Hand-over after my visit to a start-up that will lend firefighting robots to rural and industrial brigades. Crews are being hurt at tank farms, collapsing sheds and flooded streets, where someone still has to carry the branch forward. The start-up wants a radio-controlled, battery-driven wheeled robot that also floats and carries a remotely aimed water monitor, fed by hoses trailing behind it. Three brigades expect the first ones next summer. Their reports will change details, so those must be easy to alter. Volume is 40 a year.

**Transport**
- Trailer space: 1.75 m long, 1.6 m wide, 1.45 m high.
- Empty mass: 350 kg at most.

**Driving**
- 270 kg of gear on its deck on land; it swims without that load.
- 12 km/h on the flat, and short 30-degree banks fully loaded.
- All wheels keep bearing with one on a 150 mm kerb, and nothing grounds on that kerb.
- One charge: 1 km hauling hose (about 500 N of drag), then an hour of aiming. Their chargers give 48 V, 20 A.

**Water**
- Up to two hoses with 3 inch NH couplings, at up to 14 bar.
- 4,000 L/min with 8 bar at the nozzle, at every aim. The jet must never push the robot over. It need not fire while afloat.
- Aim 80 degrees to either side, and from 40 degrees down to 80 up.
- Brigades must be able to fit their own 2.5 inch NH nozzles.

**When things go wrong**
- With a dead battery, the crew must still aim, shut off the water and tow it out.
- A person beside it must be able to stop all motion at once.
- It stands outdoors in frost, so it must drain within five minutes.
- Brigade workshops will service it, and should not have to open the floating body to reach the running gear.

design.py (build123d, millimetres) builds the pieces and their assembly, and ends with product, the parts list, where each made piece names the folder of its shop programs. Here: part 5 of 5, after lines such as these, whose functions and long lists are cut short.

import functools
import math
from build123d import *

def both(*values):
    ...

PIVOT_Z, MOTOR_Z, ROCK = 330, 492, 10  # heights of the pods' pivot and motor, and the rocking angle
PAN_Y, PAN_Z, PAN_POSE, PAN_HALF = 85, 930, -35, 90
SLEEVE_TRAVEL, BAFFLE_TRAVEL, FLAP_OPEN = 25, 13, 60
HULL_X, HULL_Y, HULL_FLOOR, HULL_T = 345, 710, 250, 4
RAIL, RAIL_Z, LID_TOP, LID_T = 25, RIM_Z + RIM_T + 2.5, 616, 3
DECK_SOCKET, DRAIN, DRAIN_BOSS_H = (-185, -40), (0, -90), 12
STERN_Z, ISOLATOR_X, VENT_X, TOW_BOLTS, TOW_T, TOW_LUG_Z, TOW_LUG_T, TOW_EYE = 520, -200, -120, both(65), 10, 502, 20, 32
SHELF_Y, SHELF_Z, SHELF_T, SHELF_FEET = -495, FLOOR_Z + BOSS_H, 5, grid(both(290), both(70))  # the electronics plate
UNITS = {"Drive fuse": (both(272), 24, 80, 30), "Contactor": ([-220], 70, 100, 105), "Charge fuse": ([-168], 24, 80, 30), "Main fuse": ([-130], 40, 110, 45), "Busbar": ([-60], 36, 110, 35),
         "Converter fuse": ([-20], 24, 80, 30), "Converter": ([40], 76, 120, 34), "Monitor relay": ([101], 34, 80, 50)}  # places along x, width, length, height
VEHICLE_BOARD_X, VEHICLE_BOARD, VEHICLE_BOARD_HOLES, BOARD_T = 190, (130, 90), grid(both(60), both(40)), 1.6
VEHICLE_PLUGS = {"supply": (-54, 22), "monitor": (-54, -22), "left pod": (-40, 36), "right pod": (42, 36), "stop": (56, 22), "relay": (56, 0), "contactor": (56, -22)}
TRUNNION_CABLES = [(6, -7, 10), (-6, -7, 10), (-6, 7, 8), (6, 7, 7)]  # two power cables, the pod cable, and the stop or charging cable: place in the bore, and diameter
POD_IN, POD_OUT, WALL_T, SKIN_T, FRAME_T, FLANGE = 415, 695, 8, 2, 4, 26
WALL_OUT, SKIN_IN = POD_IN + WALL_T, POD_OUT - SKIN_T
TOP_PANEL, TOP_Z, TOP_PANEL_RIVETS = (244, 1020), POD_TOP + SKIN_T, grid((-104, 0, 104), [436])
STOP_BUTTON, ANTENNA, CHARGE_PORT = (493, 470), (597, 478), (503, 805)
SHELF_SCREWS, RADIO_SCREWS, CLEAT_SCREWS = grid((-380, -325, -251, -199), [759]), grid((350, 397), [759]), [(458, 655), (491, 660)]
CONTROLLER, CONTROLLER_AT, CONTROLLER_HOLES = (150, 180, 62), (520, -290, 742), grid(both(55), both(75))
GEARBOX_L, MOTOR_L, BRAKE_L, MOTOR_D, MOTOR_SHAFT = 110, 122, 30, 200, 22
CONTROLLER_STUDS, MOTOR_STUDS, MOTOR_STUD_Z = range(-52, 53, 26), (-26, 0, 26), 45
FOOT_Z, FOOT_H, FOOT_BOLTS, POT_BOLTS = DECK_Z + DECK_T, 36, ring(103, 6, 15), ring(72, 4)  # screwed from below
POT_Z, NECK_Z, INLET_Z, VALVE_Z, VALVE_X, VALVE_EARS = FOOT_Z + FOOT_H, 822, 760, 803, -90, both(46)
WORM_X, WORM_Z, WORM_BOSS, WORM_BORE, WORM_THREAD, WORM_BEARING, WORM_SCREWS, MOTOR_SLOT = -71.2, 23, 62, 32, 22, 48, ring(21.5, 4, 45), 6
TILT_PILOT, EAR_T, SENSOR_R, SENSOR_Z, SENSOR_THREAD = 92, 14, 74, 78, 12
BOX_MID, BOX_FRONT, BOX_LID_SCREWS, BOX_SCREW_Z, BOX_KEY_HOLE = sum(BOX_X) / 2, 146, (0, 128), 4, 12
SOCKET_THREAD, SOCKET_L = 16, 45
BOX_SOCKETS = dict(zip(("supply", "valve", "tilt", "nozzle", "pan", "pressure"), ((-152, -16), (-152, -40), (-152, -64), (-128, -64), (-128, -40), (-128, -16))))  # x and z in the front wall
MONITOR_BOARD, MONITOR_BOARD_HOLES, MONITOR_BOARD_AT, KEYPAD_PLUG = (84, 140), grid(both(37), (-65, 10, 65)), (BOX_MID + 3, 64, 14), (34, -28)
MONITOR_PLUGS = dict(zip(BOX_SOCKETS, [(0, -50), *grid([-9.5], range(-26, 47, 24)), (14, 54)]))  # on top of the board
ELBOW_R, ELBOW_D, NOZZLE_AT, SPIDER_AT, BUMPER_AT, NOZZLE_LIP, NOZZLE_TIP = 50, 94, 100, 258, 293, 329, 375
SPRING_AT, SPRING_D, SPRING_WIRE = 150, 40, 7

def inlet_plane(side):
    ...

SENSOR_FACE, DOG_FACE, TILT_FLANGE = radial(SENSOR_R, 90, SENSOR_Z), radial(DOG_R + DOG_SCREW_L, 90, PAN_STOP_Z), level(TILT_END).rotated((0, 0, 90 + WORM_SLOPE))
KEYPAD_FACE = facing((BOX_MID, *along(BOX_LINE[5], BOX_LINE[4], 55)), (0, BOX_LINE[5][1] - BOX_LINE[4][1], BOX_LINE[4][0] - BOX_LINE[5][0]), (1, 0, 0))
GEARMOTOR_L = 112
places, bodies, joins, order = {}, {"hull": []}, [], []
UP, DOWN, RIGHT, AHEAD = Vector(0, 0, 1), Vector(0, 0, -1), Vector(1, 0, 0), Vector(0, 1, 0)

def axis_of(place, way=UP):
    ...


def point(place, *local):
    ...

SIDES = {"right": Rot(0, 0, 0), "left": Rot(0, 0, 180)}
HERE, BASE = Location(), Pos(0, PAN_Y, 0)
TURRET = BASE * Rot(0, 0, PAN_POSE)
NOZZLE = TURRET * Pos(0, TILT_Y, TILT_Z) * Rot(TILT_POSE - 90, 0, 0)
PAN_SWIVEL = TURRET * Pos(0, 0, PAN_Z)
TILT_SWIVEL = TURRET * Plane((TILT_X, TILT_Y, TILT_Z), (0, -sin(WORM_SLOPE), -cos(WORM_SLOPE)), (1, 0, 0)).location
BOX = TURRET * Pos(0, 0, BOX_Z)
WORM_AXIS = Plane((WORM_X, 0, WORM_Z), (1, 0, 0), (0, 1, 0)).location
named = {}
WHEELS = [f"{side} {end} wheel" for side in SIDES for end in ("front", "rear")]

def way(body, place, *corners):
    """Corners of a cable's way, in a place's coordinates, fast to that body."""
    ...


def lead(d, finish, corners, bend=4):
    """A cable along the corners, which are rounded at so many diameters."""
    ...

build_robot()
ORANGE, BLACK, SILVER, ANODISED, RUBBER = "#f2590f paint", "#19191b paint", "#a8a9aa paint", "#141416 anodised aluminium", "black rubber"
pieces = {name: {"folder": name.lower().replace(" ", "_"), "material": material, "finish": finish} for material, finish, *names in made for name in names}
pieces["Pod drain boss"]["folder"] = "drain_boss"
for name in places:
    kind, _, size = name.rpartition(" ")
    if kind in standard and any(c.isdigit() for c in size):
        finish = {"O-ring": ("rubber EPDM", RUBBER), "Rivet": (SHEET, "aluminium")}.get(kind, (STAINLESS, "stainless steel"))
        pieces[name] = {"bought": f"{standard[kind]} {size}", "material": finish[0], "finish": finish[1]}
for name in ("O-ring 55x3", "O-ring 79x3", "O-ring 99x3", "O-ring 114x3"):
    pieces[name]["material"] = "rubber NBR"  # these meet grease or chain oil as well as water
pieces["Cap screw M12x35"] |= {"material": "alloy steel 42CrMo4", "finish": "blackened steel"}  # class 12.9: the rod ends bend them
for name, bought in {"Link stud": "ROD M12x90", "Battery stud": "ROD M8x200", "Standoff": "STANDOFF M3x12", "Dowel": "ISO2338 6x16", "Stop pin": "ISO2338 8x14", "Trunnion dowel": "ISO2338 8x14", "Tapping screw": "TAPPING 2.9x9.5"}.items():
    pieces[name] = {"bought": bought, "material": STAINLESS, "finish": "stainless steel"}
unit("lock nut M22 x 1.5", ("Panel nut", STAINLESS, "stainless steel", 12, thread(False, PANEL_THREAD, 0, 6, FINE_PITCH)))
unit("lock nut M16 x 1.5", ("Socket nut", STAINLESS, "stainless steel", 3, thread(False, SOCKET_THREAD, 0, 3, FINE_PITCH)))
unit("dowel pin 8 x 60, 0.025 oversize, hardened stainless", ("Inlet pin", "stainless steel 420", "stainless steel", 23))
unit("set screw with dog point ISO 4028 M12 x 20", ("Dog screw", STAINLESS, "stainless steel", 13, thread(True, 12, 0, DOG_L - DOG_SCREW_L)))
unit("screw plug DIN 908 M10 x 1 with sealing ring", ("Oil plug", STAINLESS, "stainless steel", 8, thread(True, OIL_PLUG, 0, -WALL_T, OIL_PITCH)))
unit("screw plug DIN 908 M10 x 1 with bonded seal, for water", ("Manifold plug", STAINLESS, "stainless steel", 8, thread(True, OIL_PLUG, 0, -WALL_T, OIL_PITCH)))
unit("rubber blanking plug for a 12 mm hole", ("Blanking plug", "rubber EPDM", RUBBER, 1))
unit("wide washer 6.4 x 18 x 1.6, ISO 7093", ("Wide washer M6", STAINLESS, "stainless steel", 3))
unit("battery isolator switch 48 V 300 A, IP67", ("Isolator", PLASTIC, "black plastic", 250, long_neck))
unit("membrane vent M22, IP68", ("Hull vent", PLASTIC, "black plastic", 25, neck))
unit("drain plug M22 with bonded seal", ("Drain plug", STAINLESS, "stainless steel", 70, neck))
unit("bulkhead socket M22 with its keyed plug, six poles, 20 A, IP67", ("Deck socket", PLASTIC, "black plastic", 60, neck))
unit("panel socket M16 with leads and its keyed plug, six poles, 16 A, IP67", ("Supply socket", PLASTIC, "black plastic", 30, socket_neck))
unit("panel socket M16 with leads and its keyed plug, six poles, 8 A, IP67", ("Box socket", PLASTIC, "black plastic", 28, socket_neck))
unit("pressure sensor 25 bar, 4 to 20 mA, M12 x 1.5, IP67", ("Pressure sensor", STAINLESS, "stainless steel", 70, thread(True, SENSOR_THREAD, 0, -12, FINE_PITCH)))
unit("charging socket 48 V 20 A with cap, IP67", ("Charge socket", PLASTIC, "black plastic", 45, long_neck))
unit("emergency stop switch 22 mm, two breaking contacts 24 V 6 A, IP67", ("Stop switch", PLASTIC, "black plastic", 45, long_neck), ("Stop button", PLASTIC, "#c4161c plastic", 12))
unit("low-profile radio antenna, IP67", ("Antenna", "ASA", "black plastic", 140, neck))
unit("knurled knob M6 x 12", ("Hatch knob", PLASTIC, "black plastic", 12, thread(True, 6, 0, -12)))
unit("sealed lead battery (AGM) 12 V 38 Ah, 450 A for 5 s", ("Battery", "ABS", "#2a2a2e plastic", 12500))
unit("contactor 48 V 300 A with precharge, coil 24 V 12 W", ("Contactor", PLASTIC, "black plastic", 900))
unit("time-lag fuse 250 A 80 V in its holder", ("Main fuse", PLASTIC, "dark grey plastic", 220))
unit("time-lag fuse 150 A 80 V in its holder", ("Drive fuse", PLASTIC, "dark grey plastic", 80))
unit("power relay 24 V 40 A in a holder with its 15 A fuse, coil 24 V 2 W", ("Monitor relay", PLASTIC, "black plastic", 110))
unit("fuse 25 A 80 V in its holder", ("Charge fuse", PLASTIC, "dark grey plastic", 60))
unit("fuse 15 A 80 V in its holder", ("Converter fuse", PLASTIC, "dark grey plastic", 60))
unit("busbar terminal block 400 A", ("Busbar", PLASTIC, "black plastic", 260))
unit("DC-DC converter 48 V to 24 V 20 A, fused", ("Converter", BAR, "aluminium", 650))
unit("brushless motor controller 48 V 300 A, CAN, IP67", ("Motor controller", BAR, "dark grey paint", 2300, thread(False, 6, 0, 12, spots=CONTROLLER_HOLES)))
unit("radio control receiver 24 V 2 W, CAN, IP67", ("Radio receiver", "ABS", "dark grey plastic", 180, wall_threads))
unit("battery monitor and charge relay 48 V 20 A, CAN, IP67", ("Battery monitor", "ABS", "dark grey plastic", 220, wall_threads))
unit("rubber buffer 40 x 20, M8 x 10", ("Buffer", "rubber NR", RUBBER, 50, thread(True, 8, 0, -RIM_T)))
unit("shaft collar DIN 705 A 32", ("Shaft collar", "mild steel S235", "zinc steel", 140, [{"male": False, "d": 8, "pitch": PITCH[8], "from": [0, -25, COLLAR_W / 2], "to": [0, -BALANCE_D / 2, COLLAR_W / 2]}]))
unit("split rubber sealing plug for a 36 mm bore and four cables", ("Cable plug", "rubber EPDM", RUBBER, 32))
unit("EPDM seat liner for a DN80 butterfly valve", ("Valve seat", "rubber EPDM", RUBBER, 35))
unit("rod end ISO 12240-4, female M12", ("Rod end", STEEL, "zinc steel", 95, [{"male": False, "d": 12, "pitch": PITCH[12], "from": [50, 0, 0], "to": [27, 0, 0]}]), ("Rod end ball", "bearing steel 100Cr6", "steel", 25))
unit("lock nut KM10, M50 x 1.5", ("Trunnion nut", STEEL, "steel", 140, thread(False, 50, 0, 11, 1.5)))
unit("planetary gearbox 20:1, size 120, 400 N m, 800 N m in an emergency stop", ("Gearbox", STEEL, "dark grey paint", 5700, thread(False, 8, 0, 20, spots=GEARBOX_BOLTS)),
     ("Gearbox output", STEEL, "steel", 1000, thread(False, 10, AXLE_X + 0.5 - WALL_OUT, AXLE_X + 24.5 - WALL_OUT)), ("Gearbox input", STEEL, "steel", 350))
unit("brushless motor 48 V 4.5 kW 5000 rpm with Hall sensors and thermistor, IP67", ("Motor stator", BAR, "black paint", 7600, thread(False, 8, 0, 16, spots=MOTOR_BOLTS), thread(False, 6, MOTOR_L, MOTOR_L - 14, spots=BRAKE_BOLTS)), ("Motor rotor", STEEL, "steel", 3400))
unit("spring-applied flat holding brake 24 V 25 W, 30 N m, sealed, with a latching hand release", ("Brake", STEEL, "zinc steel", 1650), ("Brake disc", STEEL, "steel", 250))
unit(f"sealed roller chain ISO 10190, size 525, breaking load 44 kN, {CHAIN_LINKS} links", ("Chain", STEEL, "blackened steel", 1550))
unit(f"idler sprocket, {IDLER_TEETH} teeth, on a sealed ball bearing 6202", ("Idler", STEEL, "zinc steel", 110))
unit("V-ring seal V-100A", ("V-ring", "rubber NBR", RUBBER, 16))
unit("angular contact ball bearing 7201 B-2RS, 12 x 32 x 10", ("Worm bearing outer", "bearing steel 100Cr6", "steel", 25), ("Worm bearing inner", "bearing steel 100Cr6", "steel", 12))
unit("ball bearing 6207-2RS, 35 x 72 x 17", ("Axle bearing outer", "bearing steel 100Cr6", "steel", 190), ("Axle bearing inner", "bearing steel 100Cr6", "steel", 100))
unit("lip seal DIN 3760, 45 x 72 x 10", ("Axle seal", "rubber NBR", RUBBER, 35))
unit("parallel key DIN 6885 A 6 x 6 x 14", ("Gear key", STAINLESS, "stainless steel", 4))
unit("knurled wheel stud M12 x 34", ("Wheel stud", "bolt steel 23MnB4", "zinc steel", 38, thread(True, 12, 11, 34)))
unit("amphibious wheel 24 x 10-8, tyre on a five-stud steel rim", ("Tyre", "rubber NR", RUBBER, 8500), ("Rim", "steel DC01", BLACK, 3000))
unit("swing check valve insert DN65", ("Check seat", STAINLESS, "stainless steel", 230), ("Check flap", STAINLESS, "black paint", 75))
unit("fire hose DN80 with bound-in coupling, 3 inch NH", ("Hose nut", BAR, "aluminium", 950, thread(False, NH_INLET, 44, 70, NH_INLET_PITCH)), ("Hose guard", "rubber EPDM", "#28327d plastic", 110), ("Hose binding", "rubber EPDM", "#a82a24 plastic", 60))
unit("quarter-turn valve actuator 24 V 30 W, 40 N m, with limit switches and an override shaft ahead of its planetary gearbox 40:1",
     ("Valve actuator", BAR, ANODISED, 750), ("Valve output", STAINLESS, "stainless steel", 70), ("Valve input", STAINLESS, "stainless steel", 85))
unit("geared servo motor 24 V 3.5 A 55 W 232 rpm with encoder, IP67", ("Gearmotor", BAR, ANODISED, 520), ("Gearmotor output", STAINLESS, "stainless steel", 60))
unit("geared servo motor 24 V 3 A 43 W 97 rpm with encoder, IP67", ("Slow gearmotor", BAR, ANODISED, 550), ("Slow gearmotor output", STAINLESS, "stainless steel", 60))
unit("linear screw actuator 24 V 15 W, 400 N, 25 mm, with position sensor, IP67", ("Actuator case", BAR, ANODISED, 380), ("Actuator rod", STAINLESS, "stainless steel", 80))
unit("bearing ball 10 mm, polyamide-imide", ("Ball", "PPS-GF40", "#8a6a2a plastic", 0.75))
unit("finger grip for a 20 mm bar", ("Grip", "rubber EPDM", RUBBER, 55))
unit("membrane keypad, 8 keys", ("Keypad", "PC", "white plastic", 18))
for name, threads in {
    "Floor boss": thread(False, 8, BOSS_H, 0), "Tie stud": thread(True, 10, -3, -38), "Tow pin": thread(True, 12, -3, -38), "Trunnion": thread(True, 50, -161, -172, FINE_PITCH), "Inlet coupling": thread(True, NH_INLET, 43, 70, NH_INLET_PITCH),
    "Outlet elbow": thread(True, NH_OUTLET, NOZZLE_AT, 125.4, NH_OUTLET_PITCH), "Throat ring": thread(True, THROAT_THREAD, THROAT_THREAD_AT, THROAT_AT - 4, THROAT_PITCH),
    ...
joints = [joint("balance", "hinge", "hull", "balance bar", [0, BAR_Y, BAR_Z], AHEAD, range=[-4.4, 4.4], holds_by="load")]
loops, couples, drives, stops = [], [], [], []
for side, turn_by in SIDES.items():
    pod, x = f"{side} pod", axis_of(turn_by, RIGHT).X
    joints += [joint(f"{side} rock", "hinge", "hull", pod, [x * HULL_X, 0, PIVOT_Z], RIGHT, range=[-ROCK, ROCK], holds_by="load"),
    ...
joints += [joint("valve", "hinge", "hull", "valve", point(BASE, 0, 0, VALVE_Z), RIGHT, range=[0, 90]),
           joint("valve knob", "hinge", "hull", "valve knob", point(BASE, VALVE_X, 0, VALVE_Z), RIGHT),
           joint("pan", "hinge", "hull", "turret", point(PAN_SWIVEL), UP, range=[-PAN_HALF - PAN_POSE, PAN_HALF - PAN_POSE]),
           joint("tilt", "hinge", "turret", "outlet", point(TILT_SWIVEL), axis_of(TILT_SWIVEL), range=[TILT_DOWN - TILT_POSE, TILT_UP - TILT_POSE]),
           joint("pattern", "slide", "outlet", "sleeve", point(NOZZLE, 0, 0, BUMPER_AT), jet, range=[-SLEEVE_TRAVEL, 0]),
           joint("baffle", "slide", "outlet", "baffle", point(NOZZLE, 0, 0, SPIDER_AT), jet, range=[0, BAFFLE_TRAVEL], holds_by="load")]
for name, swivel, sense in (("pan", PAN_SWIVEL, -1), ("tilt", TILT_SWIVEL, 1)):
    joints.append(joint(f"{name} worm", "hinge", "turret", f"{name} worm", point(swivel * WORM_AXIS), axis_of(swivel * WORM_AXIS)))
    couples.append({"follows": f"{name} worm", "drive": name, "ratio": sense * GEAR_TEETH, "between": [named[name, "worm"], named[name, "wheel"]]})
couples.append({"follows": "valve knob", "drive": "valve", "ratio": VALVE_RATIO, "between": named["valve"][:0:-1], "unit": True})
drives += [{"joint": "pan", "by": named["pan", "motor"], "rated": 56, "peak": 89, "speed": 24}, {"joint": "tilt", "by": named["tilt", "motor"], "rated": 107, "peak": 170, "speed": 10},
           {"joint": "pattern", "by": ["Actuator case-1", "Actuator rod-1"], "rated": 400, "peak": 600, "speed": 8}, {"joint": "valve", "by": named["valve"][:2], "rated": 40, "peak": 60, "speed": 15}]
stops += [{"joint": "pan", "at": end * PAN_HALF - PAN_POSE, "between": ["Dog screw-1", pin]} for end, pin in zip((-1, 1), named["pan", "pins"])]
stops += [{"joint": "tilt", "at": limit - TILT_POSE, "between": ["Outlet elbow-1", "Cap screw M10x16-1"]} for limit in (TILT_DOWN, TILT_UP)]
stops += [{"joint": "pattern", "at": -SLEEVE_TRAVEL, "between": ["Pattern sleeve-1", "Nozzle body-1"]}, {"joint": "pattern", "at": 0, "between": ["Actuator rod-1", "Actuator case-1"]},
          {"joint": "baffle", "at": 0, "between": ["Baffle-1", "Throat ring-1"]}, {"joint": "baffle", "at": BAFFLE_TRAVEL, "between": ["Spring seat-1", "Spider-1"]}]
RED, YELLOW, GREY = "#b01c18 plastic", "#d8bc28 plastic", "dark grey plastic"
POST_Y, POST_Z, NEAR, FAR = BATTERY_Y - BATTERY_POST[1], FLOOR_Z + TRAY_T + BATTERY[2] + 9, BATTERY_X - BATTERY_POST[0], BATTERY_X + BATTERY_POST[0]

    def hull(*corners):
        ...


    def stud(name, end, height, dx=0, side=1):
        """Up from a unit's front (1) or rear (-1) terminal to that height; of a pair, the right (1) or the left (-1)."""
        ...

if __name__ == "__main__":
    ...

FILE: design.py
    def plug(name, height):
        x, y = VEHICLE_PLUGS[name]
        return hull(*[(VEHICLE_BOARD_X + x, SHELF_Y + y, z) for z in (SHELF_Z + 20, height)])

    def isolator(dx):
        return hull((ISOLATOR_X + dx, -625, STERN_Z), (ISOLATOR_X + dx, 46 - HULL_Y, STERN_Z))

    cables = [
        *[lead(13, RED, hull((9 - NEAR, y, POST_Z), (NEAR - 9, y, POST_Z))) for y in both(POST_Y)],
        lead(13, RED, hull((FAR, 9 - POST_Y, POST_Z), (FAR, -140, POST_Z), (FAR, -50, 410), (FAR, 150, 410), (FAR, 190, POST_Z), (FAR, POST_Y - 9, POST_Z))),
        lead(13, RED, hull((-FAR, -9 - POST_Y, POST_Z), (-FAR, -290, 462), (-150, -380, 462)) + stud("Main fuse", 1, 462)[::-1]),
        lead(13, RED, stud("Main fuse", -1, STERN_Z) + isolator(7)),
        lead(13, RED, stud("Contactor", -1, STERN_Z) + isolator(-7)),
        lead(13, RUBBER, hull((-FAR, POST_Y - 9, POST_Z), (-FAR, 190, POST_Z), (-FAR, 150, 410), (-FAR, 60, 410), (-85, 0, 410), (-85, -160, 460), (-70, -300, 460)) + stud("Busbar", 1, 460)[::-1]),
        lead(4, RED, hull((-212, SHELF_Y - 32, 390), (-170, SHELF_Y - 5, 410), (-60, SHELF_Y - 5, 410)) + stud("Converter fuse", 1, 410)[::-1]),
        lead(4, RED, stud("Converter fuse", -1, 375) + stud("Converter", -1, 375, -4)[::-1]),
        lead(4, RED, hull((-138, SHELF_Y - 37, 326), (-150, SHELF_Y - 37, 350)) + stud("Charge fuse", -1, 350)[::-1]),
        lead(4, RUBBER, hull((-52, SHELF_Y - 37, 320), (-25, SHELF_Y - 60, 345), (30, SHELF_Y - 70, 355)) + stud("Converter", -1, 355, 4)[::-1]),
        lead(6, GREY, stud("Converter", 1, 385, -4) + plug("supply", 385)[::-1]),
        lead(7, GREY, stud("Converter", 1, 370, 4) + stud("Monitor relay", -1, 370)[::-1]),
        lead(5, GREY, plug("relay", 330) + hull((170, SHELF_Y, 330), (UNITS["Monitor relay"][0][0] + UNITS["Monitor relay"][1] / 2, SHELF_Y, 320))),
        lead(5, GREY, plug("contactor", 345) + hull((150, -590, 345), (-220, -600, 345), (-220, SHELF_Y - 50, 345))),
    ]
    for side, turn_by in SIDES.items():
        pod, x, (cx, cy, cz) = f"{side} pod", axis_of(turn_by, RIGHT).X, CONTROLLER_AT
        stud_y, stud_z, socket_y, socket_z = cy + CONTROLLER[1] / 2 + 9, cz + 38, cy + 65, cz + CONTROLLER[2] + 8
        motor_x, unit_y = WALL_OUT + GEARBOX_L + MOTOR_STUD_Z, (RADIO_SCREWS[0][0] + RADIO_SCREWS[1][0]) / 2

        def inboard(*corners):
            return way(pod, turn_by, *corners)

        def trunnion(lane, height, hole, out):
            """Over the rear battery, down through the bulkhead's window, and out through the plug in the hollow trunnion."""
            dy, dz, _ = TRUNNION_CABLES[hole]
            return hull((x * lane, -340, height), (x * lane, -200, 478), (x * lane, -110, 478), (x * lane, x * dy, PIVOT_Z + dz)) + inboard((out, dy, PIVOT_Z + dz))

        cables.append(lead(10, RED, stud("Contactor", 1, 438, 5 * x) + stud("Drive fuse", -1, 438, side=x)[::-1]))
        for k, (finish, source) in enumerate(((RED, "Drive fuse"), (RUBBER, "Busbar"))):
            out, height = cx + CONTROLLER_STUDS[k], 492 + 26 * k + 7 * x
            cables.append(lead(10, finish, stud(source, 1 - 2 * k, height, 5 * x * k, x) + trunnion(112 + 14 * k, height, k if x > 0 else 1 - k, out)
                               + inboard((out, -75, 400), (out, -130, 500), (out, -130, stud_z), (out, stud_y, stud_z))))
        for k, dy in enumerate(MOTOR_STUDS):
            out = cx + CONTROLLER_STUDS[2 + k]
            cables.append(lead(10, "#e06a14 plastic", inboard((out, stud_y, stud_z), (out, -100, stud_z), (motor_x, -dy, 700), (motor_x, -dy, MOTOR_Z + MOTOR_D / 2 + 24))))
        cables += [
            lead(8, GREY, plug(f"{side} pod", 540) + trunnion(203 + 7 * x, 540, 2, 454) + inboard((454, -100, 375), (445, -150, 530), (445, -150, socket_z - 4), (cx - 18, -150, socket_z - 4), (cx - 18, socket_y + 10, socket_z - 4))),
            lead(5, GREY, inboard((cx + 20, socket_y + 10, socket_z - 4), (cx + 20, -60, socket_z - 4), (motor_x + 45, 0, 700), (motor_x + 45, 0, MOTOR_Z + 107), (motor_x + 20, 0, MOTOR_Z + 107))),
            lead(5, GREY, inboard((cx + 30, socket_y, socket_z - 4), (676, socket_y, socket_z - 4), (676, 0, 680), (676, 0, MOTOR_Z + 46))),
            lead(6, GREY, inboard((cx - 5, socket_y + 10, socket_z - 4), (cx - 5, -100, socket_z - 4), (441, 200, 759), (441, unit_y - 45, 759))),
        ]
        climb = trunnion(203 - 7 * x, 556, 3, 454) + inboard((454, 100, 385), (445, 160, 530), (490, 230, 700))
        if x > 0:
            cables += [lead(7, YELLOW, plug("stop", 556) + climb + inboard((*STOP_BUTTON, 740), (*STOP_BUTTON, TOP_Z - 46))),
                       lead(5, RUBBER, inboard((WALL_OUT + 36, unit_y, 759), (540, unit_y, 759), (*ANTENNA, 770), (*ANTENNA, TOP_Z - 14)))]
        else:
            cables += [lead(7, RED, stud("Charge fuse", 1, 556) + climb + inboard((520, unit_y - 20, 745), (WALL_OUT + 36, unit_y - 20, 745))),
                       lead(4, RUBBER, inboard(*[(cx + CONTROLLER_STUDS[1], stud_y - 5, z) for z in (stud_z + 8, 822)], (465, 0, 818), (455, unit_y, 818), (441, unit_y, 791))),
                       lead(7, GREY, inboard((WALL_OUT + 36, unit_y + 20, 770), (540, unit_y + 20, 770), (600, *CHARGE_PORT), (POD_OUT - 30, *CHARGE_PORT))),
                       lead(7, YELLOW, inboard((cx + 8, socket_y + 10, socket_z - 4), (cx + 8, -100, socket_z - 4), (485, 100, socket_z - 4), (488, 380, 795), (*STOP_BUTTON, 755), (*STOP_BUTTON, TOP_Z - 46)))]

    def socket(name, ahead):
        """Forward out of a plug on the keypad box."""
        x, z = BOX_SOCKETS[name]
        return way("turret", BOX, (x, BOX_FRONT + SOCKET_L, z), (x, BOX_FRONT + SOCKET_L + ahead, z))

    def turret(*corners):
        return way("turret", TURRET, *corners)

    def motor_end(swivel, ahead=35):
        return way("turret", swivel * WORM_AXIS, *[(0, 0, WORM_BOSS + GEARMOTOR_L + z) for z in (ahead, 0)])

    for (name, (x, z)), y in zip(BOX_SOCKETS.items(), (14, 38, 60, 86, 100, 114)):  # each socket's leads come up beside the board, and plug in on top of it
        (board_x, board_y, board_z), (dx, dy) = MONITOR_BOARD_AT, MONITOR_PLUGS[name]
        gap_x, loop_z = board_x - MONITOR_BOARD[0] / 2 - 3.8, board_z + 42
        cables.append(lead(4, GREY, way("turret", BOX, (x, BOX_FRONT - 10, z), (x, y, z), (gap_x, y, z + 10), (gap_x, y, loop_z), (board_x + dx, board_y + dy, loop_z), (board_x + dx, board_y + dy, board_z + 12))))
    cables += [
        *[lead(d, finish, start + hull((DECK_SOCKET[0] + dx, -200, 585), (DECK_SOCKET[0] + dx, DECK_SOCKET[1], 568), (DECK_SOCKET[0] + dx, DECK_SOCKET[1], LID_TOP - 14)))
          for d, finish, start, dx in ((6, RUBBER, plug("monitor", 585), 4), (7, GREY, stud("Monitor relay", 1, 585), -4))],
        # the next two hang in loops ahead of the manifold, with slack for the whole pan
        lead(9, RUBBER, hull((*DECK_SOCKET, LID_TOP + 58), (*DECK_SOCKET, 730), (-150, -15, 830), (-105, 10, 868), (-132, 145, 862), (-132, 150, 760), (-60, 225, 760)) + turret((-170, 245, 850)) + socket("supply", 54)[::-1]),
        lead(6, YELLOW, way("hull", BASE, (-120, -36, VALVE_Z), (-120, -75, VALVE_Z), (-95, -62, 850), (-20, -85, 868), (70, -55, 868), (88, 30, 866), (70, 100, 850), (25, 135, 780)) + turret((-150, 228, 800)) + socket("valve", 37)[::-1]),
        lead(6, RUBBER, socket("tilt", 24) + turret((-152, 215, 870), (-50, 125, 862), (100, 125, 850), (100, 290, 850), (95, 400, 930)) + motor_end(TILT_SWIVEL)),
        lead(5, RUBBER, socket("nozzle", 24) + turret((-128, 215, 850), (-75, 205, 810)) + way("outlet", NOZZLE, (-40, 110, 20), (0, 72, 70), (0, 72, 112))),
        lead(6, RUBBER, socket("pan", 34) + motor_end(PAN_SWIVEL, 51)),
        lead(4, RUBBER, socket("pressure", 24) + turret((-88, 215, 990), (-88, SENSOR_R + 47, 990)) + way("turret", PAN_SWIVEL * SENSOR_FACE.location, (0, -50, 47), (0, -18, 47))),
        lead(0.5, "clear", way("turret", BOX * KEYPAD_FACE.location, (0, 32, 0), (0, 32, -20)) + way("turret", BOX * Pos(*MONITOR_BOARD_AT), (*KEYPAD_PLUG, 50), (*KEYPAD_PLUG, 8))),
        lead(80, "#d6362c plastic", way("hull", BASE * inlet_plane(1).location, (0, 0, 192), (0, 0, 300))
             + way("hull", BASE, (222, -820, 661), (342, -1200, 511), (395, -1370, 380), (430, -1490, 150), (480, -1680, 41), (560, -2000, 41)), bend=6),
    ]
    product = {
        "name": "Amphibious firefighting robot",
        "yearly": 40,
        "pieces": pieces,
        "bodies": bodies,
        "joins": joins,
        "joints": joints,
        "stops": stops,
        "loops": loops,
        "couples": couples,
        "drives": drives,
        "springs": [{"copy": "Baffle spring-1", "from": ["baffle", point(NOZZLE, 0, 0, SPRING_AT)], "to": ["outlet", point(NOZZLE, 0, 0, SPIDER_AT)]}],
        "rolls": {"along": [0, 1, 0], "wheels": [[wheel, named[wheel, "tyre"]] for wheel in WHEELS]},
        "tools": [{"on": "Deck plate-1", "at": [0, PAN_Y, FOOT_Z], "payload_kg": 270}],
        "carries": [{"on": ["Deck plate-1"], "newtons": 2650}],
        "cables": cables,
        "order": order,
        "show": [
            {"move": {"roll": 700, "valve": 90}, "seconds": 1.5},
            {"move": {"pan": 80, "tilt": -35, "valve": 50, "baffle": 6}, "seconds": 1.5},
            {"move": {"pattern": -SLEEVE_TRAVEL, "pan": -15, "tilt": -25}, "seconds": 1.5},
            {"move": {"tilt": 40, "pattern": 0, "pan": 35}, "seconds": 1},
            {"move": {"valve": 0, "baffle": BAFFLE_TRAVEL}, "seconds": 0.5},
            {"move": {"roll": 0, "tilt": 0, "pan": 0, "baffle": 0}, "seconds": 1.5},
        ],
        "spec": {
            "size": [1410, 1524, None], "grams": 350000, "volts": 48,
            "flows": [{"of": "water", "bar": 14, "in": point(BASE * inlet_plane(1).location, 0, 0, 180), "out": point(NOZZLE, 44, 0, BUMPER_AT + 65), "open": {"valve": 0, "baffle": BAFFLE_TRAVEL}, "shut": {"valve": 90}}],
            "loads": [{"in": "Manifold-1", "bar": 14}],
        },
    }
